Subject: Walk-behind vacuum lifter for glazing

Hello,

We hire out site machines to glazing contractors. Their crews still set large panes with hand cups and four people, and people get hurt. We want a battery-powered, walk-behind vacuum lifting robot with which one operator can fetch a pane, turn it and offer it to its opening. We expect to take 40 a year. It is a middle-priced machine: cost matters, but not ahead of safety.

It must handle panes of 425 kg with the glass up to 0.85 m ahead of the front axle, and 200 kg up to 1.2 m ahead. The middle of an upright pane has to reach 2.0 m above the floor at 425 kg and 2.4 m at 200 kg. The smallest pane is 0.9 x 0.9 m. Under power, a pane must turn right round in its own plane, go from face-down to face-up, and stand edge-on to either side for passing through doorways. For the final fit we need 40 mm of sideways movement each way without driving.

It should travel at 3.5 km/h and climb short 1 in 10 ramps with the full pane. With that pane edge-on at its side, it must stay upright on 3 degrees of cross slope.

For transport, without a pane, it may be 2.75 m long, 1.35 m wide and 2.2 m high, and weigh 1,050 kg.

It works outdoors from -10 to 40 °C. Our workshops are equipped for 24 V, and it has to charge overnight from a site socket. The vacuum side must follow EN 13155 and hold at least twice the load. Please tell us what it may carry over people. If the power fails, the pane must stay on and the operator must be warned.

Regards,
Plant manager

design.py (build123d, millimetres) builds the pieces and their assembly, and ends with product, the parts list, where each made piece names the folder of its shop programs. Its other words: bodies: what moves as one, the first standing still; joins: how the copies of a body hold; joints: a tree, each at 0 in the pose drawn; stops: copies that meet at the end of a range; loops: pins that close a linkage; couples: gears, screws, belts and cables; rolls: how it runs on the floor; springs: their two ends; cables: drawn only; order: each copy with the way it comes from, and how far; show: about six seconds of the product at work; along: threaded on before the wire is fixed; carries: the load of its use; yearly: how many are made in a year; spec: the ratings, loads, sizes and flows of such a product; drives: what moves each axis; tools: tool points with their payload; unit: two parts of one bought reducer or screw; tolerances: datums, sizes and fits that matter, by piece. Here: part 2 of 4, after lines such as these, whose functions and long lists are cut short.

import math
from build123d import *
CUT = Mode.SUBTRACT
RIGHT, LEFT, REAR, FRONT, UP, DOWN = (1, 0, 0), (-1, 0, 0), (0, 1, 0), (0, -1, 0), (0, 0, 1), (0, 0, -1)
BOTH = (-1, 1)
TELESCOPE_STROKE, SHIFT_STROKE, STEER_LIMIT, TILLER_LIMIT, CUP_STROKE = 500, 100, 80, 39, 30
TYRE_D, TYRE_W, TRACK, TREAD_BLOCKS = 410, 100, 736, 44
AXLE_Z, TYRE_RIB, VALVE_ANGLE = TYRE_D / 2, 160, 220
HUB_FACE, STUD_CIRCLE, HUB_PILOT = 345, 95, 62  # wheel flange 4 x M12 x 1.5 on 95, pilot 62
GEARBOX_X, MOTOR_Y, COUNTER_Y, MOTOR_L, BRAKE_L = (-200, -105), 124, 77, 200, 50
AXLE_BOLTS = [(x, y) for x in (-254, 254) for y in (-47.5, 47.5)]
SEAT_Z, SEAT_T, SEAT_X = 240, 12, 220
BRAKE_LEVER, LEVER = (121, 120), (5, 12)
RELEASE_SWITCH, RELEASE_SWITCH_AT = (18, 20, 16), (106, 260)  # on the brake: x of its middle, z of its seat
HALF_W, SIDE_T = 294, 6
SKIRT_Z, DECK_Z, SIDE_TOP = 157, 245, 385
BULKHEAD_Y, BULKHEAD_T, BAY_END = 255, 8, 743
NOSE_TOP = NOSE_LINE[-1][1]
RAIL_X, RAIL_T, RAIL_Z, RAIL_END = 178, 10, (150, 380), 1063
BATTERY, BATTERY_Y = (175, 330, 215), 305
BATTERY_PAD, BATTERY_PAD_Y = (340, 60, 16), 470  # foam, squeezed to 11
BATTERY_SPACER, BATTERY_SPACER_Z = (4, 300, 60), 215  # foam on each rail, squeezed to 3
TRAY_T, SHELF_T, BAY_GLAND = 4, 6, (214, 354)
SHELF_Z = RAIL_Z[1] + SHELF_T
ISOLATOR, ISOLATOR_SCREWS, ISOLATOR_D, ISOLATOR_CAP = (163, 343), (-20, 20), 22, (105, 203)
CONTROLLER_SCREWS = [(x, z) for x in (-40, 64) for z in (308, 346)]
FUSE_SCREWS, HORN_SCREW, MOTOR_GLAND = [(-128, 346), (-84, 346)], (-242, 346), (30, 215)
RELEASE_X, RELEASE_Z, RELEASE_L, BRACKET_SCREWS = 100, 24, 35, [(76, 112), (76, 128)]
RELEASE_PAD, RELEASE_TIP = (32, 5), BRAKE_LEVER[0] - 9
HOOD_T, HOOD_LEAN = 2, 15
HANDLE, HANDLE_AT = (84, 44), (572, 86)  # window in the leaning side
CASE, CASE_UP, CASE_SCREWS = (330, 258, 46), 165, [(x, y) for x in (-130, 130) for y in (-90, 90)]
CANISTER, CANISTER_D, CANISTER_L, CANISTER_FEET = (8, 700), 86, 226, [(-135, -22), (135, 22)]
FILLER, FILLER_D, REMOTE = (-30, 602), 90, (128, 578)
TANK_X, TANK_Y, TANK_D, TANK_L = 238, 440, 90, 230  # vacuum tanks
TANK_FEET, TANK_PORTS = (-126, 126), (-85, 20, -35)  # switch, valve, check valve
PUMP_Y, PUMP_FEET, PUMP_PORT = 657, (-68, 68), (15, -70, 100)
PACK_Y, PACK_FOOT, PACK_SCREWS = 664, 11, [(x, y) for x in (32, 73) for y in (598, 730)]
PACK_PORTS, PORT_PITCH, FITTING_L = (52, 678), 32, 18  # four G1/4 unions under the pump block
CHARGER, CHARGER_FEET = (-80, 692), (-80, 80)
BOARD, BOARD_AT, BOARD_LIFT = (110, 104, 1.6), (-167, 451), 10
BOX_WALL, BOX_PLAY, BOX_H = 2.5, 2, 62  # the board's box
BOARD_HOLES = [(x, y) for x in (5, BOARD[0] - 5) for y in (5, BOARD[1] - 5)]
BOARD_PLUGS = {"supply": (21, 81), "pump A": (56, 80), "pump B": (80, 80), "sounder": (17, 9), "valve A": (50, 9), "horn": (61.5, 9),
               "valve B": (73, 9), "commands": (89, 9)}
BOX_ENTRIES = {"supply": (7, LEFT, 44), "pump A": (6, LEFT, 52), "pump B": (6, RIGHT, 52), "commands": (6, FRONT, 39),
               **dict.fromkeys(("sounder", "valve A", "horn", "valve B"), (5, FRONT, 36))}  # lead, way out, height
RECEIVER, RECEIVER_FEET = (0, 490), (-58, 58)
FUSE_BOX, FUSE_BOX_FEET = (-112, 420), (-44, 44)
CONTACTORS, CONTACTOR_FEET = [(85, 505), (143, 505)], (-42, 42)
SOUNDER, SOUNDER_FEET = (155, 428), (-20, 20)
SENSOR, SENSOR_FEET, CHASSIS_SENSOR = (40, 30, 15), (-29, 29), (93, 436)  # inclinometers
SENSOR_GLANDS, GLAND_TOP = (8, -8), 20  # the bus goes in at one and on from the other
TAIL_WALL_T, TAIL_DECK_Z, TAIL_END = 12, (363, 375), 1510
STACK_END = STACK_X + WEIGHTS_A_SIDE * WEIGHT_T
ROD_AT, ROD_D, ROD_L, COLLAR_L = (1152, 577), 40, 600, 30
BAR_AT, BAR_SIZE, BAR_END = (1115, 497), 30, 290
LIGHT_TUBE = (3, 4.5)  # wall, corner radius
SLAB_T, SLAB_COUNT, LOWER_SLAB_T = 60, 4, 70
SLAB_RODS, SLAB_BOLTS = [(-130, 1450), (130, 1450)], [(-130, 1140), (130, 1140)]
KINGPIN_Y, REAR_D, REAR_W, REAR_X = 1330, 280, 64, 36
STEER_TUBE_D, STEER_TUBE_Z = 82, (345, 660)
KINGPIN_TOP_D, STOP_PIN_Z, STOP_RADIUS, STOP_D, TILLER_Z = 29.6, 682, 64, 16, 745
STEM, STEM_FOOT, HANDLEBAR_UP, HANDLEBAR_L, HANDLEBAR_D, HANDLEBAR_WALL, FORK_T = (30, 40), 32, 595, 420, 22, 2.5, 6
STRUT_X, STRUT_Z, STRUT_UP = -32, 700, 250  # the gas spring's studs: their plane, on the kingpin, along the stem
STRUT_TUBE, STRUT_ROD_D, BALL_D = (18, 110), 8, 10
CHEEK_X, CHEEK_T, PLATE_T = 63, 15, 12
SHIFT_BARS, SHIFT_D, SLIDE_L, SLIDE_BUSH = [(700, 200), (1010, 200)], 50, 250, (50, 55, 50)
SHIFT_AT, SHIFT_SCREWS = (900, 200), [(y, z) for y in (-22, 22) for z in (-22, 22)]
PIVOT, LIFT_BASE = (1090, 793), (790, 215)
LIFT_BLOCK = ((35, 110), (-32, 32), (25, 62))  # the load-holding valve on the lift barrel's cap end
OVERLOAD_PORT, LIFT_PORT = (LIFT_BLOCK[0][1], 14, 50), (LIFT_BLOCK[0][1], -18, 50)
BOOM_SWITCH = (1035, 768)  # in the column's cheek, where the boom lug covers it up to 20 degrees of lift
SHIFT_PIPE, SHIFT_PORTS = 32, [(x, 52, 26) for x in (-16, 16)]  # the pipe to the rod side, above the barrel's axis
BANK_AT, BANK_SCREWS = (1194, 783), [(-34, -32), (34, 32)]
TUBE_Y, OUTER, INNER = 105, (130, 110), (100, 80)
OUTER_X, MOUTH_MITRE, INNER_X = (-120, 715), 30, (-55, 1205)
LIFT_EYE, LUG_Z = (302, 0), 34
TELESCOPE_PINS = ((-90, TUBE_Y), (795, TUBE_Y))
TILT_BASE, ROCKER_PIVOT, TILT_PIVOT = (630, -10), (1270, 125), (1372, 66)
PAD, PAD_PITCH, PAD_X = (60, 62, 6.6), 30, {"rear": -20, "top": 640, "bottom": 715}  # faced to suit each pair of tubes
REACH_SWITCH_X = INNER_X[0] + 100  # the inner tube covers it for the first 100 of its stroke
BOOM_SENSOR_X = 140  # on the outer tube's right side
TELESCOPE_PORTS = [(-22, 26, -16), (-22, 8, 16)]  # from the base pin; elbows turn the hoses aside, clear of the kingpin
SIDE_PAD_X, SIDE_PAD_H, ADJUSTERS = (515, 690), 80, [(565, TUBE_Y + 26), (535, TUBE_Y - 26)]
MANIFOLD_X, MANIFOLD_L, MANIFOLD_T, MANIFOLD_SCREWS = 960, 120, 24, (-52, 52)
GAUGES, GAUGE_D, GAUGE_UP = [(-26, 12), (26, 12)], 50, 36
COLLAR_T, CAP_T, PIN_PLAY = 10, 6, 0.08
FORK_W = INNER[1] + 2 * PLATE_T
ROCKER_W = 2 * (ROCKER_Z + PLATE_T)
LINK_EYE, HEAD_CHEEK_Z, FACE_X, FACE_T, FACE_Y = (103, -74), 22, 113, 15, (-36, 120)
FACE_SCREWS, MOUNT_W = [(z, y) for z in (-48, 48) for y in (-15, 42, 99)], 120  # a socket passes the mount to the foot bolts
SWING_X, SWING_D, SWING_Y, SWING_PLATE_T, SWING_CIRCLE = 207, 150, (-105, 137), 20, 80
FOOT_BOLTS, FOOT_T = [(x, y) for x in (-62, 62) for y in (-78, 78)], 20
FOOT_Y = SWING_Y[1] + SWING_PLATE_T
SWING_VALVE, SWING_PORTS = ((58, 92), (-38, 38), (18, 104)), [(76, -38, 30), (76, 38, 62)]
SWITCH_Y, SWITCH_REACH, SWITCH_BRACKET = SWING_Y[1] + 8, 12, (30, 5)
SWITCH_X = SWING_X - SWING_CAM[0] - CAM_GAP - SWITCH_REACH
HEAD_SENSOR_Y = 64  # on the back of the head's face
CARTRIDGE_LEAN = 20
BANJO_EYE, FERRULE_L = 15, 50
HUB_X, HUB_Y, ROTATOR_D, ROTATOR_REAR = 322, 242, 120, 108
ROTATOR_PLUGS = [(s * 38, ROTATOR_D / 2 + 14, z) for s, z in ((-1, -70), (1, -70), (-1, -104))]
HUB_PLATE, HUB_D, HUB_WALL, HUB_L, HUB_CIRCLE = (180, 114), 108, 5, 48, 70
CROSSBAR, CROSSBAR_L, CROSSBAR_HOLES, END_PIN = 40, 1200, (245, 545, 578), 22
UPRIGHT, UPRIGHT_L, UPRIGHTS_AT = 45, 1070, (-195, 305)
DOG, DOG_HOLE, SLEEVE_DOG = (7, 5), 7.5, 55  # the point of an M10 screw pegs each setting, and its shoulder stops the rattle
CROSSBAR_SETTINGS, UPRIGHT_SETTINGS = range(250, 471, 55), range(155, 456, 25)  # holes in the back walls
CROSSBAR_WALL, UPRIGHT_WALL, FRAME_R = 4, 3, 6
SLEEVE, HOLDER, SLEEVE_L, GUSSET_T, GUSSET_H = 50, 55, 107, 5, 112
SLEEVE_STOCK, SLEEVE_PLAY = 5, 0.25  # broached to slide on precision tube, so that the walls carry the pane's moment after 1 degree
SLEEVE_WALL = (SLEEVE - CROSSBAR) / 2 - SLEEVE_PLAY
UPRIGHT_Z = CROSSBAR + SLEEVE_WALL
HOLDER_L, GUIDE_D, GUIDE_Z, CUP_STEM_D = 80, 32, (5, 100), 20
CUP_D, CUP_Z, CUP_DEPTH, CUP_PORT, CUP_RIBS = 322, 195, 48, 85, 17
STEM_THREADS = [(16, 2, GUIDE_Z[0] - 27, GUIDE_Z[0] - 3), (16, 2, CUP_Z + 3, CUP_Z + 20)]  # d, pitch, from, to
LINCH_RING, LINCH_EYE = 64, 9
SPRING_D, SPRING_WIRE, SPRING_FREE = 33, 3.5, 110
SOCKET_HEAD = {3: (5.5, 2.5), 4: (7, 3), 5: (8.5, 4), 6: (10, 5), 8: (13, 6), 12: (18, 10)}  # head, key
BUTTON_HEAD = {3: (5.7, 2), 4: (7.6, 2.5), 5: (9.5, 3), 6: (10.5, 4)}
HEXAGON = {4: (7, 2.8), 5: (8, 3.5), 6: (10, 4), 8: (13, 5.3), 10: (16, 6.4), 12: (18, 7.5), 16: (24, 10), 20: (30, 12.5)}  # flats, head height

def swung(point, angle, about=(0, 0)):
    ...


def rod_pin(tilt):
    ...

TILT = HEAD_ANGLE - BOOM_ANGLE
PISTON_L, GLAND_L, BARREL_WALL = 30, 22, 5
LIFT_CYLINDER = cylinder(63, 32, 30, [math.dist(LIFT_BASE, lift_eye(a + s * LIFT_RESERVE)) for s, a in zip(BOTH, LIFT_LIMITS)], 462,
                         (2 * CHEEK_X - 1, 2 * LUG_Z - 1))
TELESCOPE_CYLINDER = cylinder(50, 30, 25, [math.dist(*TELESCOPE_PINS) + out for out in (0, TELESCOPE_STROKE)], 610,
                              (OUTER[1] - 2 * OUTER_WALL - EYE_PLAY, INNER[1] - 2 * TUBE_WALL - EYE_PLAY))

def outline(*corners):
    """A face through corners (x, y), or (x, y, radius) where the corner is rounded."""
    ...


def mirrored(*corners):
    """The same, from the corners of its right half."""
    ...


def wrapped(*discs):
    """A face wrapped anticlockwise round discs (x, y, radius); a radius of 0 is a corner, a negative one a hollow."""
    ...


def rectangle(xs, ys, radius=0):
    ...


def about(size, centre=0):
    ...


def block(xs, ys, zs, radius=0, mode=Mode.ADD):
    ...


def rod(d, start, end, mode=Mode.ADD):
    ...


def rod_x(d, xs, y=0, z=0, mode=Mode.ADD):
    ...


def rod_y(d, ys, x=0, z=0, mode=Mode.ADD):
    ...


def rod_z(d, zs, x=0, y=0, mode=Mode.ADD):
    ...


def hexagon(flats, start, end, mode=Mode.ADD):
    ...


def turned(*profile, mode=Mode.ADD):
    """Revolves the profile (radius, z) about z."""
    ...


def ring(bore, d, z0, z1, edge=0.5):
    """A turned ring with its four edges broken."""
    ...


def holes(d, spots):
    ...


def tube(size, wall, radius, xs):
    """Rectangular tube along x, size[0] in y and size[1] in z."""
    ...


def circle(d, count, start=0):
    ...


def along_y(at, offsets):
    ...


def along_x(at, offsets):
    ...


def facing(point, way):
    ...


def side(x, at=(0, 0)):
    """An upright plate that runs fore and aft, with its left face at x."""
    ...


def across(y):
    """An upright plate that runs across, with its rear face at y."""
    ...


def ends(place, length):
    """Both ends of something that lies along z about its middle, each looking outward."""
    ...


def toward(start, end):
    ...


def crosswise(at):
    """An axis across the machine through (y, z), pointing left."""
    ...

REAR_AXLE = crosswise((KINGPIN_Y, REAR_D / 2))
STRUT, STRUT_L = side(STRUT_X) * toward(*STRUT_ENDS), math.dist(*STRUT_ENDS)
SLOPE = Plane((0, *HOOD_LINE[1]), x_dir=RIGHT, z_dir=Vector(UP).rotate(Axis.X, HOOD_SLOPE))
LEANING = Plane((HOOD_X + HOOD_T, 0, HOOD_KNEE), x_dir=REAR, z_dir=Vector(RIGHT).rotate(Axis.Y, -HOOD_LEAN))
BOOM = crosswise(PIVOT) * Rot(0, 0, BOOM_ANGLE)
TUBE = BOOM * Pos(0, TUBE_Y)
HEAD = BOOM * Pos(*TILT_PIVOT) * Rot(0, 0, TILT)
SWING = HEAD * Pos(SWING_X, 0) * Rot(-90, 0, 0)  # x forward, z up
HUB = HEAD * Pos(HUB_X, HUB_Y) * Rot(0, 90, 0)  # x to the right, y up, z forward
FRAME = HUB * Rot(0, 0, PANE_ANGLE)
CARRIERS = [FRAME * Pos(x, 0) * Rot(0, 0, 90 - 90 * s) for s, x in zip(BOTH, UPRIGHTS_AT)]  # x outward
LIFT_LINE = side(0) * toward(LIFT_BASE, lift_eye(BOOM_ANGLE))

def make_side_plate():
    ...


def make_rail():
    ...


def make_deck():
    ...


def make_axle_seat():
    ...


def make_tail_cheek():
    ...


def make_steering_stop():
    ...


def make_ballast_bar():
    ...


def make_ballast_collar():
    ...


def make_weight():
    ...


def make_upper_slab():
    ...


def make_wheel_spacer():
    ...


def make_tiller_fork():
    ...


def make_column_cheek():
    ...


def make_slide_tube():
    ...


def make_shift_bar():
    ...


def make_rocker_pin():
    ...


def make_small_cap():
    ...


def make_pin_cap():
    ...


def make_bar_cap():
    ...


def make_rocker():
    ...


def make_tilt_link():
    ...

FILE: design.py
def make_crossbar_half():
    with BuildPart() as part:
        tube((CROSSBAR, CROSSBAR), CROSSBAR_WALL, FRAME_R, (0, CROSSBAR_L / 2))
        rod_z(HUB_D, about(CROSSBAR), mode=CUT)  # coped to the hub ring, so that the walls are welded without a gap
        for x in CROSSBAR_HOLES:
            rod_z(DOG_HOLE, (0, CROSSBAR / 2), x, mode=CUT)
        for x in CROSSBAR_SETTINGS:
            rod_z(DOG_HOLE, (-CROSSBAR / 2, 0), x, mode=CUT)
        rod_y(8.5, about(CROSSBAR), CROSSBAR_L / 2 - END_PIN, mode=CUT)
    return part.part


def make_upright():
    with BuildPart() as part:
        tube((UPRIGHT, UPRIGHT), UPRIGHT_WALL, FRAME_R, about(UPRIGHT_L))
        holes(8.5, [(x, 0) for x in about(UPRIGHT_L - 2 * END_PIN)])
        for x in UPRIGHT_SETTINGS:
            for s in BOTH:
                rod_z(DOG_HOLE, (-UPRIGHT / 2, 0), s * x, mode=CUT)
    return part.part


def make_sleeve():
    with BuildPart() as part:
        tube((SLEEVE, SLEEVE), SLEEVE_WALL, FRAME_R, (0, SLEEVE_L))
        rod_z(11, (-SLEEVE / 2, 0), UPRIGHT / 2 + SLEEVE_DOG, mode=CUT)
    return part.part


def make_front_gusset():
    with BuildPart() as part:
        extrude(outline((0, SLEEVE / 2), (SLEEVE_L, SLEEVE / 2), (SLEEVE_L, 48, 6), (UPRIGHT, GUSSET_H), (0, GUSSET_H)), GUSSET_T)
    return part.part


def make_back_gusset():
    with BuildPart() as part:
        extrude(mirrored((GUSSET_H, UPRIGHT_Z + 12, 3), (GUSSET_H, UPRIGHT_Z - 8, 4), (55, -9, 15)), GUSSET_T)
        block(about(CROSSBAR + 3), about(CROSSBAR + 3, CROSSBAR / 2 - SLEEVE_PLAY), (0, GUSSET_T), 3, CUT)
    return part.part


def make_cup_holder():
    with BuildPart() as part:
        tube((HOLDER, HOLDER), SLEEVE_WALL, FRAME_R, about(HOLDER_L))
        rod_z(11, (-HOLDER / 2, 0), mode=CUT)
    return part.part


def make_stem_guide():
    with BuildPart() as part:
        ring(CUP_STEM_D, GUIDE_D, *GUIDE_Z)
    return part.part


def make_cup_stem():
    r, collar, rear = (CUP_STEM_D - PIN_PLAY) / 2, GUIDE_Z[1] + CUP_STROKE, GUIDE_Z[0]
    (_, _, tail, back), (_, _, front, nose) = STEM_THREADS
    with BuildPart() as part:
        turned((0, tail), (6.5, tail), (8, tail + 1.5), (8, back), (6.6, back), (6.6, rear), (r - 0.5, rear), (r, rear + 0.5), (r, collar), (12, collar),
               (12, CUP_Z), (6.6, CUP_Z), (6.6, front), (8, front), (8, nose - 1.5), (6.5, nose), (0, nose))
    return part.part


def make_cup_spring():
    with BuildPart() as part:
        rod_z(SPRING_D, (0, CUP_Z - GUIDE_Z[1]))
        rod_z(SPRING_D - 2 * SPRING_WIRE, (0, CUP_Z - GUIDE_Z[1]), mode=CUT)
    return part.part


# ---------------------------------------------------------------- bought: drive axle and wheels

def gearbox_section(grow):
    return wrapped((0, 0, 70 + grow), (MOTOR_Y, 0, 55 + grow))


def make_transaxle():
    x0, x1 = GEARBOX_X
    with BuildPart() as part:
        extrude(Plane.YZ.offset(x0) * gearbox_section(5), x1 - x0)
        extrude(Plane.YZ.offset((x0 + x1) / 2 - 6) * gearbox_section(8), 12)
        rod_x(52, about(2 * HALF_W + 10))
        rod_x(96, (x0 - 12, x1))
        rod_x(96, (x1, x1 + 12))
        for s in BOTH:
            rod_x(72, (s * (HALF_W + 5), s * (HUB_FACE - 15)))
            block(about(40, s * AXLE_BOLTS[-1][0]), about(125), (SEAT_Z - AXLE_Z - 8, SEAT_Z - AXLE_Z), 8)
            block(about(40, s * AXLE_BOLTS[-1][0]), about(50), (0, SEAT_Z - AXLE_Z))
            rod_x(62, (s * (HUB_FACE - 31), s * (HUB_FACE - 15)), mode=CUT)
        extrude(Plane.YZ.offset(x0 + 16) * gearbox_section(0), x1 - x0 - 32, mode=CUT)
        rod_x(40, about(2 * HUB_FACE), mode=CUT)
        rod_x(62, (x0, x1), mode=CUT)
        rod_x(15.1, (x0 + 5, x1 - 5), COUNTER_Y, mode=CUT)
        rod_x(17.1, (x1 - 16, x1), MOTOR_Y, mode=CUT)
        for x, y in AXLE_BOLTS:
            rod_z(13, (20, 40), x, y, CUT)
    return part.part


def make_axle_bearing():  # 6206
    with BuildPart() as part:
        ring(30.06, 62, 0, 16)
    return part.part


def half_shaft(length):
    """From the wheel's seat inward."""
    rod_z(128, (-12, 0))
    rod_z(HUB_PILOT, (0, 10))
    rod_z(38, (-15, -12))
    rod_z(30, (-length, -15))
    for x, y in circle(STUD_CIRCLE, 4, 45):
        rod_z(12, (0, 22), x, y)


def make_short_half_shaft():
    with BuildPart() as part:
        half_shaft(HUB_FACE + sum(GEARBOX_X) / 2 - 1)
    return part.part


def make_long_half_shaft():
    with BuildPart() as part:
        half_shaft(HUB_FACE - sum(GEARBOX_X) / 2 - 1)
    return part.part


def make_differential():  # final gear and case
    with BuildPart() as part:
        turned((15, -31), (30, -31), (34, -20), (34, 6), (65.8, 6), (65.8, 28), (24, 28), (24, 31), (15.05, 31), (15.05, 0), (15, 0))
    return part.part


def make_counter_gear():
    with BuildPart() as part:
        turned((0, -42), (7.5, -42), (7.5, -31), (11, -31), (11, -24), (39.3, -24), (39.3, -6), (11, -6), (11, 31), (7.5, 31), (7.5, 42), (0, 42))
    return part.part


def make_traction_stator():
    with BuildPart() as part:
        turned((8.55, 0), (62.5, 0), (62.5, MOTOR_L, 4), (8.55, MOTOR_L), (8.55, MOTOR_L - 15), (55, MOTOR_L - 15), (55, 145), (45.6, 145),
               (45.6, 25), (55, 25), (55, 15), (8.55, 15))
    return part.part


def make_traction_rotor():  # pinion, armature, commutator and brake hub
    with BuildPart() as part:
        turned((0, -73), (7.5, -73), (7.5, -50), (8.5, -50), (8.5, 16), (14, 16), (14, 25), (45, 25), (45, 145), (24, 150), (24, 178), (14, 178),
               (14, MOTOR_L - 16), (8.5, MOTOR_L - 16), (8.5, MOTOR_L + 30), (0, MOTOR_L + 30))
    return part.part


def make_traction_brake():
    x, seat, y = BRAKE_LEVER[0] - GEARBOX_X[1] - MOTOR_L, RELEASE_SWITCH_AT[0] - GEARBOX_X[1] - MOTOR_L, BRAKE_LEVER[1] - MOTOR_Y
    with BuildPart() as part:
        rod_x(104, (0, BRAKE_L))
        rod_x(20, (0, 34), mode=CUT)
        block(about(LEVER[0], x), about(LEVER[1], y), (45, 126))  # hand release
        block(about(RELEASE_SWITCH[0], seat), about(RELEASE_SWITCH[1], y), (45, RELEASE_SWITCH_AT[1] - AXLE_Z))  # the switch's seat
    return part.part


def make_release_switch():  # the lever holds its plunger in until it is pushed over
    x, y, h = RELEASE_SWITCH
    with BuildPart() as part:
        block(about(x), about(y), (0, h), 1)
        rod_x(4, (0, BRAKE_LEVER[0] - LEVER[0] / 2 - RELEASE_SWITCH_AT[0]), z=h - 4)
    return part.part


def make_tyre():  # 4.00-8, block tread
    r, w, middle = TYRE_D / 2, TYRE_W / 2, TRACK / 2 - HUB_FACE
    half = [(96, 0), (96, 30), (101.5, 30), (101.5, 34), (115, 36), (135, w + 3, 40), (r - 28, w + 1, 50), (r - 7, w - 9, 8), (r - 2, 22),
            (r - 7, 21), (r - 7, 18), (r - 1.5, 17), (r, 3), (r - 6, 2)][2:]
    room = [(101.5, 24), (140, w - 8, 30), (r - 16, w - 14, 22)]
    with BuildPart() as part:
        turned(*[(c[0], middle + c[1], *c[2:]) for c in room[::-1] + half], *[(c[0], middle - c[1], *c[2:]) for c in half[::-1] + room])
        for s in BOTH:
            turned(*[(TYRE_RIB + dr, middle + s * (w + dz)) for dr, dz in ((-3, -2), (3, -2), (1, 3), (-1, 3))])  # kerb rib
            with Locations((0, 0, middle + s * 38)), PolarLocations(r - 3, TREAD_BLOCKS, 90 * (s + 1) / TREAD_BLOCKS):
                Box(10, 9, 34, mode=CUT)
            with Locations((0, 0, middle + s * 47)), PolarLocations(r - 16, TREAD_BLOCKS, 90 * (s + 1) / TREAD_BLOCKS):
                Box(22, 9, 16, mode=CUT)
            with Locations((0, 0, middle + s * 7)), PolarLocations(r, TREAD_BLOCKS, 90 * (1 - s) / TREAD_BLOCKS):
                Box(8, 4, 8, mode=CUT)
    return part.part


def make_rim():  # 2.50-8
    middle = TRACK / 2 - HUB_FACE
    lip = [(98.5, 37), (113, 39.5), (113, 36), (101.5, 34), (101.5, 22), (90, 14)]
    with BuildPart() as part:
        turned(*[(r, middle + z) for r, z in lip], *[(r, middle - z) for r, z in lip[::-1]], (98.5, middle - 23), (87, middle - 15),
               (87, 14), (78, 14), (66, 0), (HUB_PILOT / 2 + 0.1, 0), (HUB_PILOT / 2 + 0.1, 4), (64, 4), (76, 18), (87, 18), (87, middle + 15), (98.5, middle + 23))
        holes(13, circle(STUD_CIRCLE, 4, 45))
        for d, r, z in ((12, 87, 24), (7, 76, 35)):  # valve
            rod(d, (*swung((92, 0), VALVE_ANGLE), middle + 19), (*swung((r, 0), VALVE_ANGLE), middle + z))
    return part.part


def make_rear_wheel():
    r, w, seat = REAR_D / 2, REAR_W, 51.985 / 2  # seat for a 6205-2RS, K7
    with BuildPart() as part:
        turned((seat, 0), (34, 0), (34, 26), (98, 28), (98, 2), (r, 0, 14), (r, w, 14), (98, w - 2), (98, w - 28), (34, w - 26), (34, w),
               (seat, w), (seat, w - 15), (22, w - 15), (22, 15), (seat, 15))
    return part.part


def make_ring(bore, d, width):
    """A bush, washer or bearing ring."""
    with BuildPart() as part:
        rod_z(d, (0, width))
        rod_z(bore, (0, width), mode=CUT)
    return part.part


def make_cone(bore, d, width):
    """A taper roller bearing's inner ring with its rollers and sealing ring; its back is at z = 0."""
    with BuildPart() as part:
        turned((bore / 2, 0), (d / 2 - 1.2, 0), (d / 2 - 1.2, 1.9), (bore / 2 + 6, 1), (bore / 2 + 6, 2), (d / 2 - 3.05, 2), (d / 2 - 7.05, width - 1), (bore / 2, width - 1))
    return part.part


def make_race(bore, d, width):
    with BuildPart() as part:
        turned((d / 2 - 3, 2), (d / 2, 2), (d / 2, width), (d / 2 - 7, width), (d / 2 - 7, width - 1))
    return part.part


def make_slotted_nut():  # KM7
    with BuildPart() as part:
        turned((17.5, 0), (22, 0), (26, 2), (26, 8), (17.5, 8))
        with Locations((0, 0, 4)), PolarLocations(26, 4):
            Box(4, 5, 8, mode=CUT)
    return part.part


# ---------------------------------------------------------------- bought: hydraulics

def make_barrel(sizes):
    """Along x from the base pin."""
    length, d = sizes["barrel"], sizes["bore"] + 2 * BARREL_WALL
    floor = length - GLAND_L - sizes["stroke"] - PISTON_L
    with BuildPart() as part:
        rod_z(sizes["pin"] + 18, about(sizes["eyes"][0]))
        rod_x(sizes["pin"] + 10, (0, 40))
        rod_x(d, (sizes["pin"] + 4, length - 13))
        rod_x(d - 2, (length - 13, length - 12))  # seam of the gland
        rod_x(d, (length - 12, length - 3))
        rod_x(sizes["rod"] + 10, (length - 3, length))  # wiper
        rod_x(sizes["bore"] + 0.1, (floor, length - GLAND_L), mode=CUT)
        rod_x(sizes["rod"] + 0.1, (floor, length), mode=CUT)
        holes(sizes["pin"], [(0, 0)])
    return part.part


def transfer_pipe(start, length, radius):
    """A steel pipe along a barrel, from its valve block to an elbow at the gland."""
    x, y, z = start
    out = Vector(0, y, z).normalized()
    rod_x(8, (x, length), y, z)
    rod(14, Vector(length, 0, 0) + out * (radius - 3), Vector(length, y, z) + out * 6)


def make_lift_barrel():
    (x, y, z), radius = OVERLOAD_PORT, LIFT_CYLINDER["bore"] / 2 + BARREL_WALL
    floor = LIFT_CYLINDER["barrel"] - GLAND_L - LIFT_CYLINDER["stroke"] - PISTON_L
    with BuildPart() as part:
        add(make_barrel(LIFT_CYLINDER))
        block(*LIFT_BLOCK, 3)
        rod_x(LIFT_CYLINDER["bore"] + 0.1, (floor, x + 1), mode=CUT)
        hexagon(13, (85, 0, LIFT_BLOCK[2][1]), (85, 0, LIFT_BLOCK[2][1] + 12))  # hand lowering screw
        transfer_pipe((x, -28, 32), LIFT_CYLINDER["barrel"] - GLAND_L / 2, radius)
        rod_x(13.2, (x - 11, x), y, z, CUT)  # the test port is drilled through to the bore's floor, behind the piston at any stroke
        rod_x(4, (floor - 5, x), y, z, CUT)
        rod(4, (floor - 4, y, z), (floor - 4, 0, 10), CUT)
        rod_x(6, (floor - 7, floor), 0, 10, CUT)
    return part.part


def make_telescope_barrel():  # its valve block lies round the base eye, behind the inner tube's end
    rear, front = TELESCOPE_PORTS[0][0], INNER_X[0] - TELESCOPE_PINS[0][0] - 5
    with BuildPart() as part:
        add(make_barrel(TELESCOPE_CYLINDER))
        block((rear, front), (-4, 53), about(64), 3)
        holes(TELESCOPE_CYLINDER["pin"], [(0, 0)])
        transfer_pipe((front, 32, 18), TELESCOPE_CYLINDER["barrel"] - GLAND_L / 2, TELESCOPE_CYLINDER["bore"] / 2 + BARREL_WALL)
        for x, y, z in TELESCOPE_PORTS:
            hexagon(17, (x, y, z), (x - 10, y, z))
            block(about(16, x - FITTING_L), about(16, y), about(16, z), 2)
    return part.part


def make_overload_switch():
    with BuildPart() as part:
        port_fitting()
        rod_z(24, (7, 50))
    return part.part


def make_proximity_switch(d, reach):  # screwed in by reach, with its lock nut
    with BuildPart() as part:
        rod_z(d, (-reach, 26))
        hexagon(d + 5, (0, 0, 0), (0, 0, 4))
    return part.part


def make_ram(sizes):
    """Piston, rod and eye, along -x from the eye's pin."""
    face = sizes["barrel"] - GLAND_L - sizes["stroke"] - PISTON_L - sizes["closed"]
    with BuildPart() as part:
        rod_z(sizes["pin"] + 17, about(sizes["eyes"][1]))
        rod_x(sizes["rod"], (face, 0))
        rod_x(sizes["bore"], (face, face + PISTON_L))
        holes(sizes["pin"], [(0, 0)])
    return part.part


def make_shift_barrel():  # along z from its base flange
    end = 18 + SHIFT_STROKE + PISTON_L
    with BuildPart() as part:
        block(about(62), about(62), (0, 18), 6)
        rod_z(50, (18, end + GLAND_L))
        block(about(62), (21, SHIFT_PORTS[0][1]), (0, 44), 3)  # pilot check valves
        rod_z(8, (44, end + GLAND_L / 2), 0, SHIFT_PIPE)
        rod_y(14, (22, SHIFT_PIPE + 6), 0, end + GLAND_L / 2)
        for x, y, z in SHIFT_PORTS:
            hexagon(17, (x, y, z), (x, y + FITTING_L, z))
        rod_z(40.1, (18, end), mode=CUT)
        rod_z(20.1, (end, end + GLAND_L), mode=CUT)
        for x, y in SHIFT_SCREWS:
            rod_z(8, (0, 14), x, y, CUT)
    return part.part


def make_shift_ram():
    face, shoulder = 18 + SHIFT_STROKE / 2, RAIL_X + CHEEK_X + CHEEK_T
    with BuildPart() as part:
        rod_z(40, (face, face + PISTON_L))
        rod_z(20, (face, shoulder))
        rod_z(16, (shoulder, shoulder + PLATE_T + 22))
    return part.part


def make_valve_plug():
    with BuildPart() as part:
        rod_z(13.2, (-9, 0))
        rod_z(21, (0, BANJO_EYE))
        hexagon(17, (0, 0, BANJO_EYE), (0, 0, BANJO_EYE + 5))
    return part.part


def make_banjo():  # its ferrule points along x
    with BuildPart() as part:
        add(make_valve_plug())
        rod_x(9, (0, 20), z=BANJO_EYE / 2)
        rod_x(14, (20, FERRULE_L), z=BANJO_EYE / 2)
    return part.part


def make_swing_housing():
    """About the upright swing axis, x forward."""
    r, (low, high) = SWING_D / 2, SWING_Y
    back = FACE_X + FACE_T - SWING_X
    lean = Plane((r + 5, -8, 58), x_dir=Vector(REAR).rotate(Axis.X, CARTRIDGE_LEAN), z_dir=RIGHT)
    with BuildPart() as part:
        block(*SWING_VALVE, 3)  # counterbalance valve, with a cartridge at two corners
        extrude(lean * rectangle((-45, 0), (0, 60)), 30, both=True, mode=CUT)
        for x, y0, y1 in ((-12, -5, 30), (17, -40, -68)):
            hexagon(19, *(lean.from_local_coords((x, y, 0)) for y in (y0, y1)))
        turned((0, low), (r + 2, low, 3), (r + 2, low + 16), (r, low + 18), (r, high - 5, 3), (0, high - 5))
        block((back, -35), about(MOUNT_W), FACE_Y)
        for x, y, z in SWING_PORTS:
            rod_y(13.2, (y, y - math.copysign(11, y)), x, z, CUT)
        hexagon(19, (70, 0, -12), (86, 0, -12))
        turned((0, low + 20), (56.1, low + 20), (56.1, low + 45), (62.1, low + 45), (62.1, high - 30), (56.1, high - 30), (56.1, high), (0, high), mode=CUT)
        for y, z in FACE_SCREWS:
            rod_x(12, (back, back + 23), y, z, CUT)
    return part.part


def make_swing_shaft():  # with its helical piston sleeve
    low, high = SWING_Y
    with BuildPart() as part:
        turned((0, low + 20.1), (56, low + 20.1), (56, low + 44), (32, low + 44), (32, -10), (62, -10), (62, 35), (32, 35), (32, high - 42),
               (62, high - 42), (62, high - 30.1), (56, high - 30.1), (56, high), (0, high))
        for x, y in circle(SWING_CIRCLE, 8, 22.5):
            rod_z(12, (high - 24, high), x, y, CUT)
    return part.part


def make_rotator_housing():
    """About the pane axis, from the hub; y up."""
    r, rear, front, sole = ROTATOR_D / 2, ROTATOR_REAR - HUB_X, -PLATE_T - 6, FOOT_Y - HUB_Y
    swing = SWING_X - HUB_X
    with BuildPart() as part:
        turned((0, rear), (r, rear, 3), (r, front, 3), (0, front))
        block(about(190), (sole, sole + FOOT_T), about(164, swing))
        block(about(80), (sole, 0), about(150, swing))
        block(about(76), (r - 8, r + 27), (-122, -52), 3)  # counterbalance valve, with its cartridge and screws
        hexagon(19, *((x, r + 15, z) for x, z in (swung((0, out), CARTRIDGE_LEAN, (-14, -58)) for out in (0, 26))))
        for z in (-60, -102):
            rod_y(13, (r + 27, r + 33), z=z)
            hexagon(6, (0, r + 29, z), (0, r + 33, z), CUT)
        for x, y, z in ROTATOR_PLUGS:
            rod_x(13.2, (x, x - math.copysign(11, x)), y, z, CUT)
        turned((0, rear + 18), (47.1, rear + 18), (47.1, rear + 40), (52.1, rear + 40), (52.1, front - 22), (47.1, front - 22), (47.1, front), (0, front), mode=CUT)
        for z, x in FOOT_BOLTS:
            rod_y(16, (sole, sole + FOOT_T), x, swing + z, CUT)
    return part.part


def make_rotator_shaft():  # with its helical piston sleeve
    rear, front = ROTATOR_REAR - HUB_X, -PLATE_T
    with BuildPart() as part:
        turned((0, rear + 18.1), (47, rear + 18.1), (47, rear + 39), (26, rear + 39), (26, -140), (52, -140), (52, -105), (26, -105),
               (26, front - 40), (52, front - 40), (52, front - 28.1), (47, front - 28.1), (47, front), (9, front), (9, front - 30), (0, front - 30))
        for x, y in circle(HUB_CIRCLE, 8, 22.5):
            rod_z(12, (front - 22, front), x, y, CUT)
    return part.part


def make_power_pack():  # tank, pump block and motor, from the shelf up
    with BuildPart() as part:
        block((20, 85), (PACK_SCREWS[0][1] - 11, PACK_SCREWS[1][1] + 11), (0, PACK_FOOT), 5)
        block((20, 85), about(104, PACK_Y), (PACK_FOOT, 118))
        rod_x(112, (85, 245), PACK_Y, 63)
        block((-172, 20), (566, 738), (8, 124), 15)
        rod_z(42, (124, 170), *FILLER)
        for x in about(PORT_PITCH, PACK_PORTS[0]):
            for y in about(PORT_PITCH, PACK_PORTS[1]):
                hexagon(17, (x, y, 0), (x, y, -FITTING_L))
        block((-169, 17), (569, 735), (11, 121), 12, CUT)
        rod_z(34, (110, 170), *FILLER, CUT)
        for x, y in PACK_SCREWS:
            rod_z(5.5, (0, PACK_FOOT), x, y, CUT)
    return part.part


def make_filler_cap():
    with BuildPart() as part:
        turned((21, -6), (FILLER_D / 2, -6), (FILLER_D / 2, 12), (41, 14), (40, 86, 7), (0, 90), (0, 84), (34, 80), (34, 44), (21, 44))
        with Locations((0, 0, 56)), PolarLocations(43, 10):
            Cylinder(6, 76, mode=CUT)
    return part.part


def make_valve_bank():
    with BuildPart() as part:
        block(about(88), about(90), (0, 80), 3)
        for x in (-29, 0, 29):
            rod_y(27, (-75, -45), x, 50)
            hexagon(13, (x, -75, 50), (x, -83, 50))
            for z in (25, 58):
                hexagon(17, (x, 45, z), (x, 63, z))
        for y in (-29, 17):  # tie screws of the sections
            rod_x(10, about(98), y, 73)
            for s in BOTH:
                hexagon(5, (s * 46, y, 73), (s * 49, y, 73), CUT)
        holes(9, BANK_SCREWS)
    return part.part


# ---------------------------------------------------------------- bought: vacuum

def make_vacuum_tank():
    with BuildPart() as part:
        rod_y(TANK_D, about(TANK_L), z=TANK_D / 2 + 2)
        fillet(part.edges().filter_by(GeomType.CIRCLE), 15)
        block(about(30), about(2 * TANK_FEET[1] + 20), (0, 3), 5)
        for y in TANK_PORTS:
            rod_z(22, (TANK_D - 6, TANK_D + 8), 0, y)
        rod_y(TANK_D - 6, about(TANK_L - 24), z=TANK_D / 2 + 2, mode=CUT)
        for y in TANK_PORTS:
            rod_z(13.2, (TANK_D - 10, TANK_D + 8), 0, y, CUT)
        holes(6.6, along_y((0, 0), TANK_FEET))
    return part.part


def make_vacuum_pump():
    with BuildPart() as part:
        block(about(60), about(2 * PUMP_FEET[1] + 18), (0, 3), 5)
        block(about(70), (-56, -10), (3, 92), 6)
        block(about(80), (-58, -8), (92, 108), 10)
        rod_y(66, (-10, 58), z=40)
        rod_y(10, (-70, -58), PUMP_PORT[0], PUMP_PORT[2])
        holes(6.6, along_y((0, 0), PUMP_FEET))
    return part.part


def port_fitting():
    """A G1/4 nipple under a hexagon."""
    rod_z(13.2, (-9, 0))
    hexagon(17, (0, 0, 0), (0, 0, 7))


def make_vacuum_switch():
    with BuildPart() as part:
        port_fitting()
        rod_z(26, (7, 40))
    return part.part


def make_check_valve():
    with BuildPart() as part:
        port_fitting()
        rod_z(18, (7, 32))
        rod_y(10, (0, 20), z=24)
    return part.part


def make_release_valve():
    with BuildPart() as part:
        port_fitting()
        block(about(26), about(40), (7, 35), 2)
        block(about(24), about(30), (35, 70), 4)
        rod_y(13.2, (10, 20), z=21, mode=CUT)
    return part.part


def make_vacuum_filter():
    with BuildPart() as part:
        port_fitting()
        rod_z(30, (7, 42))
        rod_z(10, (42, 50))
    return part.part


def make_vacuum_manifold():  # one tee for each circuit, with plain hose tails, so that a loose hose shows on its gauge
    with BuildPart() as part:
        block(about(MANIFOLD_L), about(50), (0, MANIFOLD_T), 3)
        for x in (-10, 10):
            rod_y(13, about(74), x, 12)
        holes(6.6, [(x, 0) for x in MANIFOLD_SCREWS])
        for spot in GAUGES:
            rod_z(13.2, (MANIFOLD_T - 11, MANIFOLD_T), *spot, CUT)
    return part.part


def make_vacuum_gauge():  # its dial looks along y
    with BuildPart() as part:
        port_fitting()
        rod_z(12, (7, GAUGE_UP))
        rod_y(GAUGE_D, about(24), z=GAUGE_UP)
        rod_y(GAUGE_D - 6, (10, 12), z=GAUGE_UP, mode=CUT)
    return part.part


def cup_skirt():
    """The pad's base and sealing lip, round the backplate's rim."""
    r = CUP_D / 2
    return [(0, 28), (140, 28), (140, 20), (144, 20, 2), (146, 31), (r, CUP_DEPTH - 2.5), (r - 0.5, CUP_DEPTH), (140, 37), (137, 37), (137, 33), (0, 33)]


def cup_holes():
    holes(5, circle(44, 6))
    holes(7, [(0, 0)])
    holes(14, [(CUP_PORT, 0)])


def make_ribbed_pad():
    with BuildPart() as part:
        turned(*cup_skirt())
        ribs = [corner for r in (27 + 6.4 * k for k in range(CUP_RIBS)) for corner in ((r - 2.2, 33), (r - 1, 36), (r + 1, 36), (r + 2.2, 33))]
        turned((0, 32), (0, 36), (17, 36), (18, 33), *ribs, (ribs[-1][0], 32))
        with Locations((0, 0, 35)), PolarLocations(76, 6):
            Box(114, 7, 4, mode=CUT)
        cup_holes()
    return part.part


def make_segmented_pad():
    with BuildPart() as part:
        turned(*cup_skirt())
        turned((122, 32), (122, 33), (125, 39), (128, 33), (129.5, 33), (131.5, 39), (134, 33), (134, 32))
        for inner, outer, gap in ((27, 64, 3.5), (72, 85, 6), (93, 106, 6)):
            corners = [(r, s * (r * math.tan(math.radians(15)) - gap), 2) for r, s in ((inner, -1), (outer, -1), (outer, 1), (inner, 1))]
            extrude([Plane.XY.offset(33) * outline(*corners).rotate(Axis.Z, 15 + 30 * k) for k in range(12)], 3)
        cup_holes()
    return part.part


def make_cup_backplate():
    with BuildPart() as part:
        turned((8, 0), (25, 0), (25, 14), (60, 20), (140, 20), (140, 28), (0, 28), (0, 23), (8, 23))
        rod_z(7, (28, 35))
        for x, y in circle(44, 6):
            rod_z(5, (28, 34), x, y)
        rod_z(14, (0, 34), CUP_PORT)
        holes(7, [(CUP_PORT, 0)])
    return part.part


def dog_point(shoulder):
    return [(0, shoulder - DOG[1]), (DOG[0] / 2, shoulder - DOG[1]), (DOG[0] / 2, shoulder), (4.6, shoulder), (5, shoulder + 0.4)]


def make_dog_screw():  # ISO 4028 M10 x 20, from its shoulder up
    with BuildPart() as part:
        turned(*dog_point(0), (5, 15), (0, 15))
        hexagon(5, (0, 0, 9), (0, 0, 15), CUT)
    return part.part


def make_weld_nut(d, flats, height):  # DIN 929
    with BuildPart() as part:
        hexagon(flats, (0, 0, 0), (0, 0, height))
        holes(d, [(0, 0)])
    return part.part


def make_star_knob():  # DIN 6336, with its stud to -z
    with BuildPart() as part:
        turned(*dog_point(-25), (5, 0), (9, 0), (9, 12), (23, 16), (23, 26, 4), (0, 27))
        with Locations((0, 0, 20)), PolarLocations(27, 7):
            Cylinder(7.5, 16, mode=CUT)
    return part.part


def linch_ring(wire, mode=Mode.ADD):
    """The sprung ring: it hangs in the pin's head, and closes round the tube against the pin's tip."""
    with Locations(Pos(0, 0, LINCH_EYE) * Rot(0, -5, 0) * Pos(0, 0, -LINCH_RING / 2) * Plane.YZ.location):
        Torus(LINCH_RING / 2, wire / 2, mode=mode)


def make_linch_pin():
    with BuildPart() as part:
        turned((0, -64), (3, -64), (4, -62), (4, 0), (6.5, 0), (6.5, 15, 2), (0, 15))
        linch_ring(2.6, CUT)
    return part.part


def make_linch_pin_ring():
    with BuildPart() as part:
        linch_ring(2.5)
    return part.part


# ---------------------------------------------------------------- bought: electrics and fittings

def make_battery():
    with BuildPart() as part:
        block(about(BATTERY[0]), (0, BATTERY[1]), (0, BATTERY[2]), 8)
        for s in BOTH:
            rod_z(18, (BATTERY[2], BATTERY[2] + 10), s * 55, 55)
    return part.part


def wall_box(screws, margin, depth):
    """A box behind the bulkhead, with tapped holes in its front."""
    xs, ys = zip(*screws)
    block((min(xs) - margin[0], max(xs) + margin[0]), (min(ys) - margin[1], max(ys) + margin[1]), (-depth, 0), 4)
    for x, y in screws:
        rod_z(6, (-10, 0), x, y, CUT)


def make_traction_controller():
    with BuildPart() as part:
        wall_box(CONTROLLER_SCREWS, (18, 22), 34)
    return part.part

def make_main_fuse():
    with BuildPart() as part:
        wall_box(FUSE_SCREWS, (16, 15), 28)
    return part.part


def make_horn():
    with BuildPart() as part:
        rod_z(20, (-4, 0))
        rod_z(64, (-26, -4))
        rod_z(6, (-10, 0), mode=CUT)
    return part.part


def make_isolator():
    with BuildPart() as part:
        wall_box(along_x((0, 0), ISOLATOR_SCREWS), (8, 17), 34)
        rod_z(ISOLATOR_D, (0, BULKHEAD_T + 10))
        rod_z(12, (0, BULKHEAD_T + 10), mode=CUT)
        rod_z(13, (0, 4), mode=CUT)
    return part.part


def make_isolator_key():
    with BuildPart() as part:
        turned((0, 0), (5.5, 0), (6.4, 4), (6, 4), (6, 22), (4, 24), (4, 41), (0, 41))
        rod_x(9, (-48, 6), z=41)
    return part.part


def make_isolator_cap():  # closes the keyway when the key is out
    r = ISOLATOR_D / 2
    with BuildPart() as part:
        turned((0, 0), (r + 2, 0, 1), (r + 2, 18), (r, 18), (r, 2), (0, 2))
    return part.part


def footed_box(xs, ys, height, feet):
    block(xs, ys, (0, height), 4)
    extrude(wrapped((*feet[0], 9), (*feet[1], 9)), 3)
    holes(5.5, feet)


def make_charger():
    with BuildPart() as part:
        footed_box(about(140), about(88), 55, along_x((0, 0), CHARGER_FEET))
        block((-62, -28), (-48, -44), (16, 42), 1)  # mains inlet, which looks out behind the hood
        block((-57, -33), (-48, -32), (21, 37), 0, CUT)
    return part.part


def make_fuse_box():
    with BuildPart() as part:
        footed_box(about(70), about(40), 30, along_x((0, 0), FUSE_BOX_FEET))
    return part.part


def make_receiver():
    with BuildPart() as part:
        footed_box(about(90), about(98), 42, along_y((0, 0), RECEIVER_FEET))
    return part.part


def make_contactor():
    with BuildPart() as part:
        footed_box(about(46), about(64), 56, along_y((0, 0), CONTACTOR_FEET))
        for y in (-16, 16):
            rod_z(8, (56, 68), 0, y)
    return part.part


def make_inclinometer():
    with BuildPart() as part:
        footed_box(about(SENSOR[0]), about(SENSOR[1]), SENSOR[2], along_x((0, 0), SENSOR_FEET))
        for y in SENSOR_GLANDS:
            hexagon(10, (0, y, SENSOR[2]), (0, y, GLAND_TOP))
    return part.part


def make_sounder():
    with BuildPart() as part:
        rod_z(30, (0, 15))
        extrude(wrapped(*[(0, y, 4) for y in SOUNDER_FEET]), 2)
        rod_z(5, (10, 15), mode=CUT)
        holes(3.2, along_y((0, 0), SOUNDER_FEET))
    return part.part


def make_board_spacer():
    with BuildPart() as part:
        hexagon(5.5, (0, 0, 0), (0, 0, BOARD_LIFT))
        rod_z(3, (-8, 0))
        rod_z(3, (BOARD_LIFT - 7, BOARD_LIFT), mode=CUT)
    return part.part


def box_plan(grow):
    return [(-BOX_PLAY - grow, size + BOX_PLAY + grow) for size in BOARD[:2]]


def make_board_box():  # from the board's corner, with a membrane entry for each lead
    with BuildPart() as part:
        block(*box_plan(BOX_WALL), (0, BOX_H), 4)
        block(*box_plan(BOX_WALL + 0.8), (BOX_H - 3, BOX_H), 4)
        block(*box_plan(0), (BOX_WALL, BOX_H), 1.5, CUT)
        holes(3.4, BOARD_HOLES)
        for name, (d, out, z) in BOX_ENTRIES.items():
            start = Vector(*BOARD_PLUGS[name], z)
            rod(d + 0.5, start, start + Vector(out) * BOARD[0], CUT)
    return part.part


def make_box_lid():  # from the box's rim
    (x0, x1), ys = box_plan(BOX_WALL + 1)
    with BuildPart() as part:
        block(*box_plan(BOX_WALL + 2.5), (-6, BOX_WALL), 5.5)
        block((x0, x1), ys, (-6, 0), 4, CUT)
        for x, s in ((x0, 1), (x1, -1)):  # catches
            extrude(Plane.XZ.offset(-BOARD[1] / 2) * outline((x, -3), (x + 0.7 * s, -3), (x, -6)), 10, both=True)
    return part.part


def make_battery_pad():
    with BuildPart() as part:
        block(about(BATTERY_PAD[0]), about(BATTERY_PAD[1]), (-BATTERY_PAD[2], 0))
    return part.part


def make_battery_spacer():
    with BuildPart() as part:
        block(*map(about, BATTERY_SPACER))
    return part.part


def make_grommet():
    with BuildPart() as part:
        turned((16, -2), (22, -2), (22, 0), (20, 0), (20, BULKHEAD_T), (22, BULKHEAD_T), (22, BULKHEAD_T + 2), (16, BULKHEAD_T + 2))
    return part.part


def make_release_screw():  # screwed in, it pushes the brake's lever over for towing
    with BuildPart() as part:
        turned(*shank(8, RELEASE_L), (7, 0), (7, 9), (16, 12), (16, 20, 4), (0, 21))
    return part.part


def make_release_pad():  # on the screw's tip
    d, thickness = RELEASE_PAD
    with BuildPart() as part:
        turned((0, -thickness), (d / 2, -thickness), (d / 2, -2), (6.5, 3), (6.5, 7), (4, 7), (4, 0), (0, 0))
    return part.part


def make_document_case():
    x, y, h = CASE
    with BuildPart() as part:
        block(about(x), about(y), (0, h), 16)
        fillet(part.edges().group_by(Axis.Z)[-1], 9)
        block(about(x - 12), about(y - 12), (10, h - 4), 10, CUT)
        block((35, 105), about(150), (h - 1, h), 3, CUT)  # label field
        extrude(Plane.XY.offset(h - 19) * (rectangle(about(x + 2), about(y + 2)) - rectangle(about(x - 3), about(y - 3), 14.5)), 1.5, mode=CUT)  # the lid's seam
        for k in range(-4, 5):  # hinge
            rod_y(14, about(16, 22 * k), -x / 2 - 3, h - 18)
        for s in BOTH:  # catches
            block((x / 2 - 1, x / 2 + 8), about(36, s * 75), (12, h - 8), 3)
        block((x / 2 - 1, x / 2 + 12), about(70), (h - 24, h - 16), 4)
        for spot in CASE_SCREWS:
            rod_z(5, (0, 8), *spot, CUT)
    return part.part


def make_document_canister():
    z = CANISTER_D / 2 + 10
    with BuildPart() as part:
        rod_x(CANISTER_D, about(CANISTER_L), z=z)
        rod_x(CANISTER_D + 8, (CANISTER_L / 2 - 22, CANISTER_L / 2 + 2), z=z)
        fillet(part.edges().filter_by(GeomType.CIRCLE).group_by(Axis.X)[0], 6)
        for x, y in CANISTER_FEET:
            inner = math.copysign(CANISTER_L / 2 - 30, x)
            extrude(wrapped((x, y, 13), (inner, 0, 22)), 4)
            block(about(10, inner), about(40), (4, 18))
        rod_x(CANISTER_D - 6, about(CANISTER_L - 8), z=z, mode=CUT)
        for spot in CANISTER_FEET:
            rod_z(5.5, (0, 4), *spot, CUT)
    return part.part


def make_remote_control():
    with BuildPart() as part:
        block(about(196), about(62), (0, 36), 14)
        fillet(part.edges().group_by(Axis.Z)[-1], 5)
        with Locations((12, 0, 36)), GridLocations(22, 24, 7, 2):
            Cylinder(7.5, 5)
        block((-88, -66), about(42), (35, 36), 2, CUT)  # display
        rod_x(22, (95, 104), z=16)  # stop button
    return part.part


def make_hood_handle():
    x, y = HANDLE
    with BuildPart() as part:
        block(about(x + 10), about(y + 10), (0, 2.5), 4)
        block(about(x - 0.4), about(y - 0.4), (-16, 0), 3)
        block(about(x - 6), about(y - 6), (-14, 2.5), 3, CUT)
        for s in BOTH:  # barbs
            extrude(Plane.XZ * outline((s * (x / 2 - 1), -HOOD_T), (s * (x / 2 + 0.5), -HOOD_T), (s * (x / 2 - 1), -10)), 8, both=True)
    return part.part


def make_bar_end_cap():
    with BuildPart() as part:
        extrude(Plane.YZ.offset(-42) * rectangle(about(BAR_SIZE + 4), about(BAR_SIZE + 4), 6.5), 44)
        extrude(Plane.YZ.offset(-42) * rectangle(about(BAR_SIZE - 0.8), about(BAR_SIZE - 0.8), LIGHT_TUBE[1] - 0.4), 42, mode=CUT)
    return part.part


def make_grip():
    bore = HANDLEBAR_D / 2 - 0.3
    with BuildPart() as part:
        turned((bore, -104), (19, -104), (19, -99), (15.5, -96), (16, -8), (17.5, -6), (17.5, 4, 3), (0, 4), (0, 0), (bore, 0))
    return part.part


def ball_socket(x):
    """The end of a gas spring, open toward +z."""
    rod_z(BALL_D + 6, about(BALL_D + 4), x)
    rod_z(BALL_D + 0.1, (-BALL_D / 2, BALL_D), x, mode=CUT)


def make_strut_rod():  # along x from the lower ball
    piston = STRUT_L - STRUT_TUBE[1]
    with BuildPart() as part:
        rod_x(STRUT_ROD_D, (0, piston))
        rod_x(STRUT_TUBE[0] - 3, (piston, piston + 8))
        ball_socket(0)
    return part.part


def make_strut_tube():  # along -x from the upper ball
    d, length = STRUT_TUBE
    with BuildPart() as part:
        rod_x(d, (-length - 16, -16))
        rod_x(STRUT_ROD_D + 2, (-16, 0))
        ball_socket(0)
        rod_x(d - 2.9, (-length - 4, -20), mode=CUT)
        rod_x(STRUT_ROD_D + 0.1, (-length - 16, -20), mode=CUT)
    return part.part


def make_ball_stud(reach):  # from its ball to the seat at reach
    with BuildPart() as part:
        Sphere(BALL_D / 2)
        rod_z(6, (0, reach))
        hexagon(11, (0, 0, 7.5), (0, 0, reach))
        rod_z(8, (reach, reach + 10))
    return part.part


def make_throttle():
    """On the handlebar: x up, y forward."""
    with BuildPart() as part:
        block((-36, 22), (-22, 26), about(38), 10)
        holes(HANDLEBAR_D, [(0, 0)])
    return part.part


def make_direction_switch():
    with BuildPart() as part:
        rod_z(32, about(20))
        block((14, 54), about(40), about(46), 3)
        rod_x(6, (54, 74))
        holes(HANDLEBAR_D, [(0, 0)])
    return part.part


def make_stop_box():
    with BuildPart() as part:
        block((-22, 30), (-34, 22), about(76), 8)
        rod_x(22, (30, 42))
        rod_x(40, (42, 54))  # stop button
        rod_y(44, (-50, -34), 4)  # belly button
        rod_x(14, (30, 42), z=29)  # vacuum lamp
        holes(HANDLEBAR_D, [(0, 0)])
    return part.part


# ---------------------------------------------------------------- fasteners

def shank(d, length, top=0):
    tip = min(0.6, 0.12 * d)
    return [(0, -length), (d / 2 - tip, -length), (d / 2, tip - length), (d / 2, top)]


def make_socket_screw(d, length):
    head, key = SOCKET_HEAD[d]
    with BuildPart() as part:
        turned(*shank(d, length), (head / 2, 0), (head / 2, 0.9 * d), (0.45 * head, d), (0, d))
        hexagon(key, (0, 0, 0.45 * d), (0, 0, d), CUT)
    return part.part


def make_button_screw(d, length):
    (head, key), height = BUTTON_HEAD[d], 0.55 * d
    with BuildPart() as part:
        turned(*shank(d, length), (head / 2, 0), (head / 2, 0.15 * height), (0.45 * head, 0.4 * height), (0.2 * head + 0.4, height), (0, height))
        hexagon(key, (0, 0, 0.4 * height), (0, 0, height), CUT)
    return part.part


def make_countersunk_screw(d, length):
    with BuildPart() as part:
        turned(*shank(d, length, -0.62 * d), (1.12 * d, 0), (0, 0))
        hexagon(0.63 * d, (0, 0, -0.44 * d), (0, 0, 0), CUT)
    return part.part


def make_hexagon_bolt(d, length):
    flats, height = HEXAGON[d]
    with BuildPart() as part:
        turned(*shank(d, length), (0, 0))
        hexagon(flats, (0, 0, 0), (0, 0, height))
    return part.part


def make_set_screw(d, length):
    with BuildPart() as part:
        turned(*shank(d, length), (0, 0))
        hexagon(d / 2, (0, 0, -0.39 * d), (0, 0, 0), CUT)
    return part.part


def make_nut(d, height, collar=0):
    flats = HEXAGON[d][0]
    with BuildPart() as part:
        hexagon(flats, (0, 0, 0), (0, 0, height))
        if collar:
            turned((0, height), (0.47 * flats, height), (0.4 * flats, height + collar), (0, height + collar))
        holes(d, [(0, 0)])
    return part.part


def make_dowel(d, length):
    with BuildPart() as part:
        rod_z(d, (0, length))
        chamfer(part.edges().filter_by(GeomType.CIRCLE), d / 10)
    return part.part


def make_threaded_rod(d, length):
    with BuildPart() as part:
        turned(*shank(d, length), (0, 0))
    return part.part


# ---------------------------------------------------------------- assembly

# Where the pins lie, and how wide each is between its caps
BAR_ENDS = [(crosswise(at), 2 * (RAIL_X + RAIL_T)) for at in SHIFT_BARS]
LARGE_PINS = [(crosswise(PIVOT), 2 * (CHEEK_X + CHEEK_T)), (crosswise(LIFT_BASE), 2 * (CHEEK_X + CHEEK_T)),
              (BOOM * Pos(*LIFT_EYE), 2 * (LUG_Z + PLATE_T)), (BOOM * Pos(*TILT_BASE), FORK_W), (HEAD, FORK_W)]
SMALL_PINS = [(REAR_AXLE, 2 * (REAR_X + REAR_W)), (BOOM * Pos(*TELESCOPE_PINS[0]), OUTER[1]), (BOOM * Pos(*TELESCOPE_PINS[1]), INNER[1]),
              (BOOM * Pos(*ROCKER_PIVOT), ROCKER_W), (BOOM * Pos(*rod_pin(TILT)), ROCKER_W), (HEAD * Pos(*LINK_EYE), FORK_W)]
FLIP = Rot(180, 0, 0)
DECKS = [Pos(s * TANK_X, 0, DECK_Z + SHELF_T) for s in BOTH]
TANK_TOPS = [[deck * Pos(0, TANK_Y + y, TANK_D + 8) for deck in DECKS] for y in TANK_PORTS]
BEHIND = across(BULKHEAD_Y + BULKHEAD_T)
BEFORE = across(BULKHEAD_Y)
BAY_WALLS = [across(BAY_END - BULKHEAD_T) * Rot(0, 180, 0), across(BAY_END)]
SHIFT_BASE = side(-RAIL_X, SHIFT_AT)
REAR_HUBS = ends(REAR_AXLE, 2 * REAR_X)
STEER_SEATS = [Pos(0, KINGPIN_Y, STEER_TUBE_Z[0]), Pos(0, KINGPIN_Y, STEER_TUBE_Z[1]) * FLIP]
COLLARS = [place * Rot(0, 0, 180 * k) for k, place in enumerate(ends(crosswise(ROD_AT), 2 * STACK_END))]
SLAB_TOP, SLAB_BOTTOM = TAIL_DECK_Z[1] + SLAB_COUNT * SLAB_T, TAIL_DECK_Z[0] - LOWER_SLAB_T
SLAB_SEATS = [Pos(*at, SLAB_TOP) for at in SLAB_RODS] + [Pos(*at, SLAB_BOTTOM) * FLIP for at in SLAB_RODS]
REAR_PADS = [TUBE * Pos(PAD_X["rear"], 0) * Rot(90 * k, 0, 0) * Pos(0, 0, INNER[1 - k % 2] / 2) for k in range(4)]
MOUTH_PADS = [TUBE * Pos(PAD_X[name], 0) * Rot(turn, 0, 0) * Pos(0, 0, OUTER[0] / 2) for name, turn in (("top", -90), ("bottom", 90))]
ADJUSTER_SEATS = [place for at in ADJUSTERS for place in ends(BOOM * Pos(*at), OUTER[1] + 2 * COLLAR_T)]
FACE = HEAD * Pos(FACE_X, 0) * Rot(0, 90, 0)
HOLDER_Z = UPRIGHT_Z + UPRIGHT / 2 - SLEEVE_PLAY
SLEEVES = [place * Pos(-UPRIGHT / 2, 0, CROSSBAR / 2 - SLEEVE_PLAY) for place in CARRIERS]
HANDLES = [Plane(Vector(s * at.X, at.Y, at.Z), x_dir=REAR, z_dir=(s * LEANING.z_dir.X, 0, LEANING.z_dir.Z)).location
           for at in [LEANING.from_local_coords(HANDLE_AT)] for s in BOTH]
MANIFOLD = TUBE * Pos(MANIFOLD_X, INNER[0] / 2) * Rot(-90, 0, 0)
LINCH_PINS = [FRAME * Plane((s * (CROSSBAR_L / 2 - END_PIN), CROSSBAR / 2, CROSSBAR / 2), x_dir=(s, 0, 0), z_dir=REAR).location for s in BOTH] + [
    FRAME * Plane((x, s * (UPRIGHT_L / 2 - END_PIN), UPRIGHT_Z), x_dir=(0, s, 0), z_dir=DOWN).location for x in UPRIGHTS_AT for s in BOTH]
CASE_PLACE = SLOPE.location * Pos(0, CASE_UP)
BOX_PLACE = Pos(*BOARD_AT, SHELF_Z)
BOARD_Z = BOX_WALL + BOARD_LIFT
STUD_REACH = (-STRUT_X - KINGPIN_TOP_D / 2, -STRUT_X - STEM[0] / 2 - 6.5)
OVERLOAD = LIFT_LINE * facing(OVERLOAD_PORT, RIGHT)
SWITCHES = [side(CHEEK_X + CHEEK_T, BOOM_SWITCH), TUBE * facing((REACH_SWITCH_X, 0, -OUTER[1] / 2), DOWN),
            HEAD * facing((SWITCH_X, SWITCH_Y, 0), LEFT)]
SENSORS = [Pos(*CHASSIS_SENSOR, SHELF_Z), TUBE * Pos(BOOM_SENSOR_X, 0, -OUTER[1] / 2) * FLIP, FACE * Pos(0, HEAD_SENSOR_Y) * Rot(0, 0, 90) * FLIP]
RELEASE = facing((RELEASE_TIP, BRAKE_LEVER[1], NOSE_TOP + RELEASE_Z), LEFT)
BANJOS = [SWING * Plane(at, x_dir=DOWN, z_dir=(0, at[1], 0)).location for at in SWING_PORTS]
PLUGS = [HUB * facing(at, (at[0], 0, 0)) for at in ROTATOR_PLUGS]


def bushes(place, length):
    return [end * FLIP for end in ends(place, length)]


def column_web(line):
    return side(0) * toward(*line) * Rot(90, 0, 0)


if __name__ == "__main__":
    side_plate, rail, deck, axle_seat, tail_cheek = make_side_plate(), make_rail(), make_deck(), make_axle_seat(), make_tail_cheek()
    steering_stop, ballast_bar, ballast_collar, weight, upper_slab = make_steering_stop(), make_ballast_bar(), make_ballast_collar(), make_weight(), make_upper_slab()
    wheel_spacer, tiller_fork, column_cheek, slide_tube, shift_bar = make_wheel_spacer(), make_tiller_fork(), make_column_cheek(), make_slide_tube(), make_shift_bar()
    small_cap, pin_cap, bar_cap, rocker_pin, rocker, tilt_link = make_small_cap(), make_pin_cap(), make_bar_cap(), make_rocker_pin(), make_rocker(), make_tilt_link()
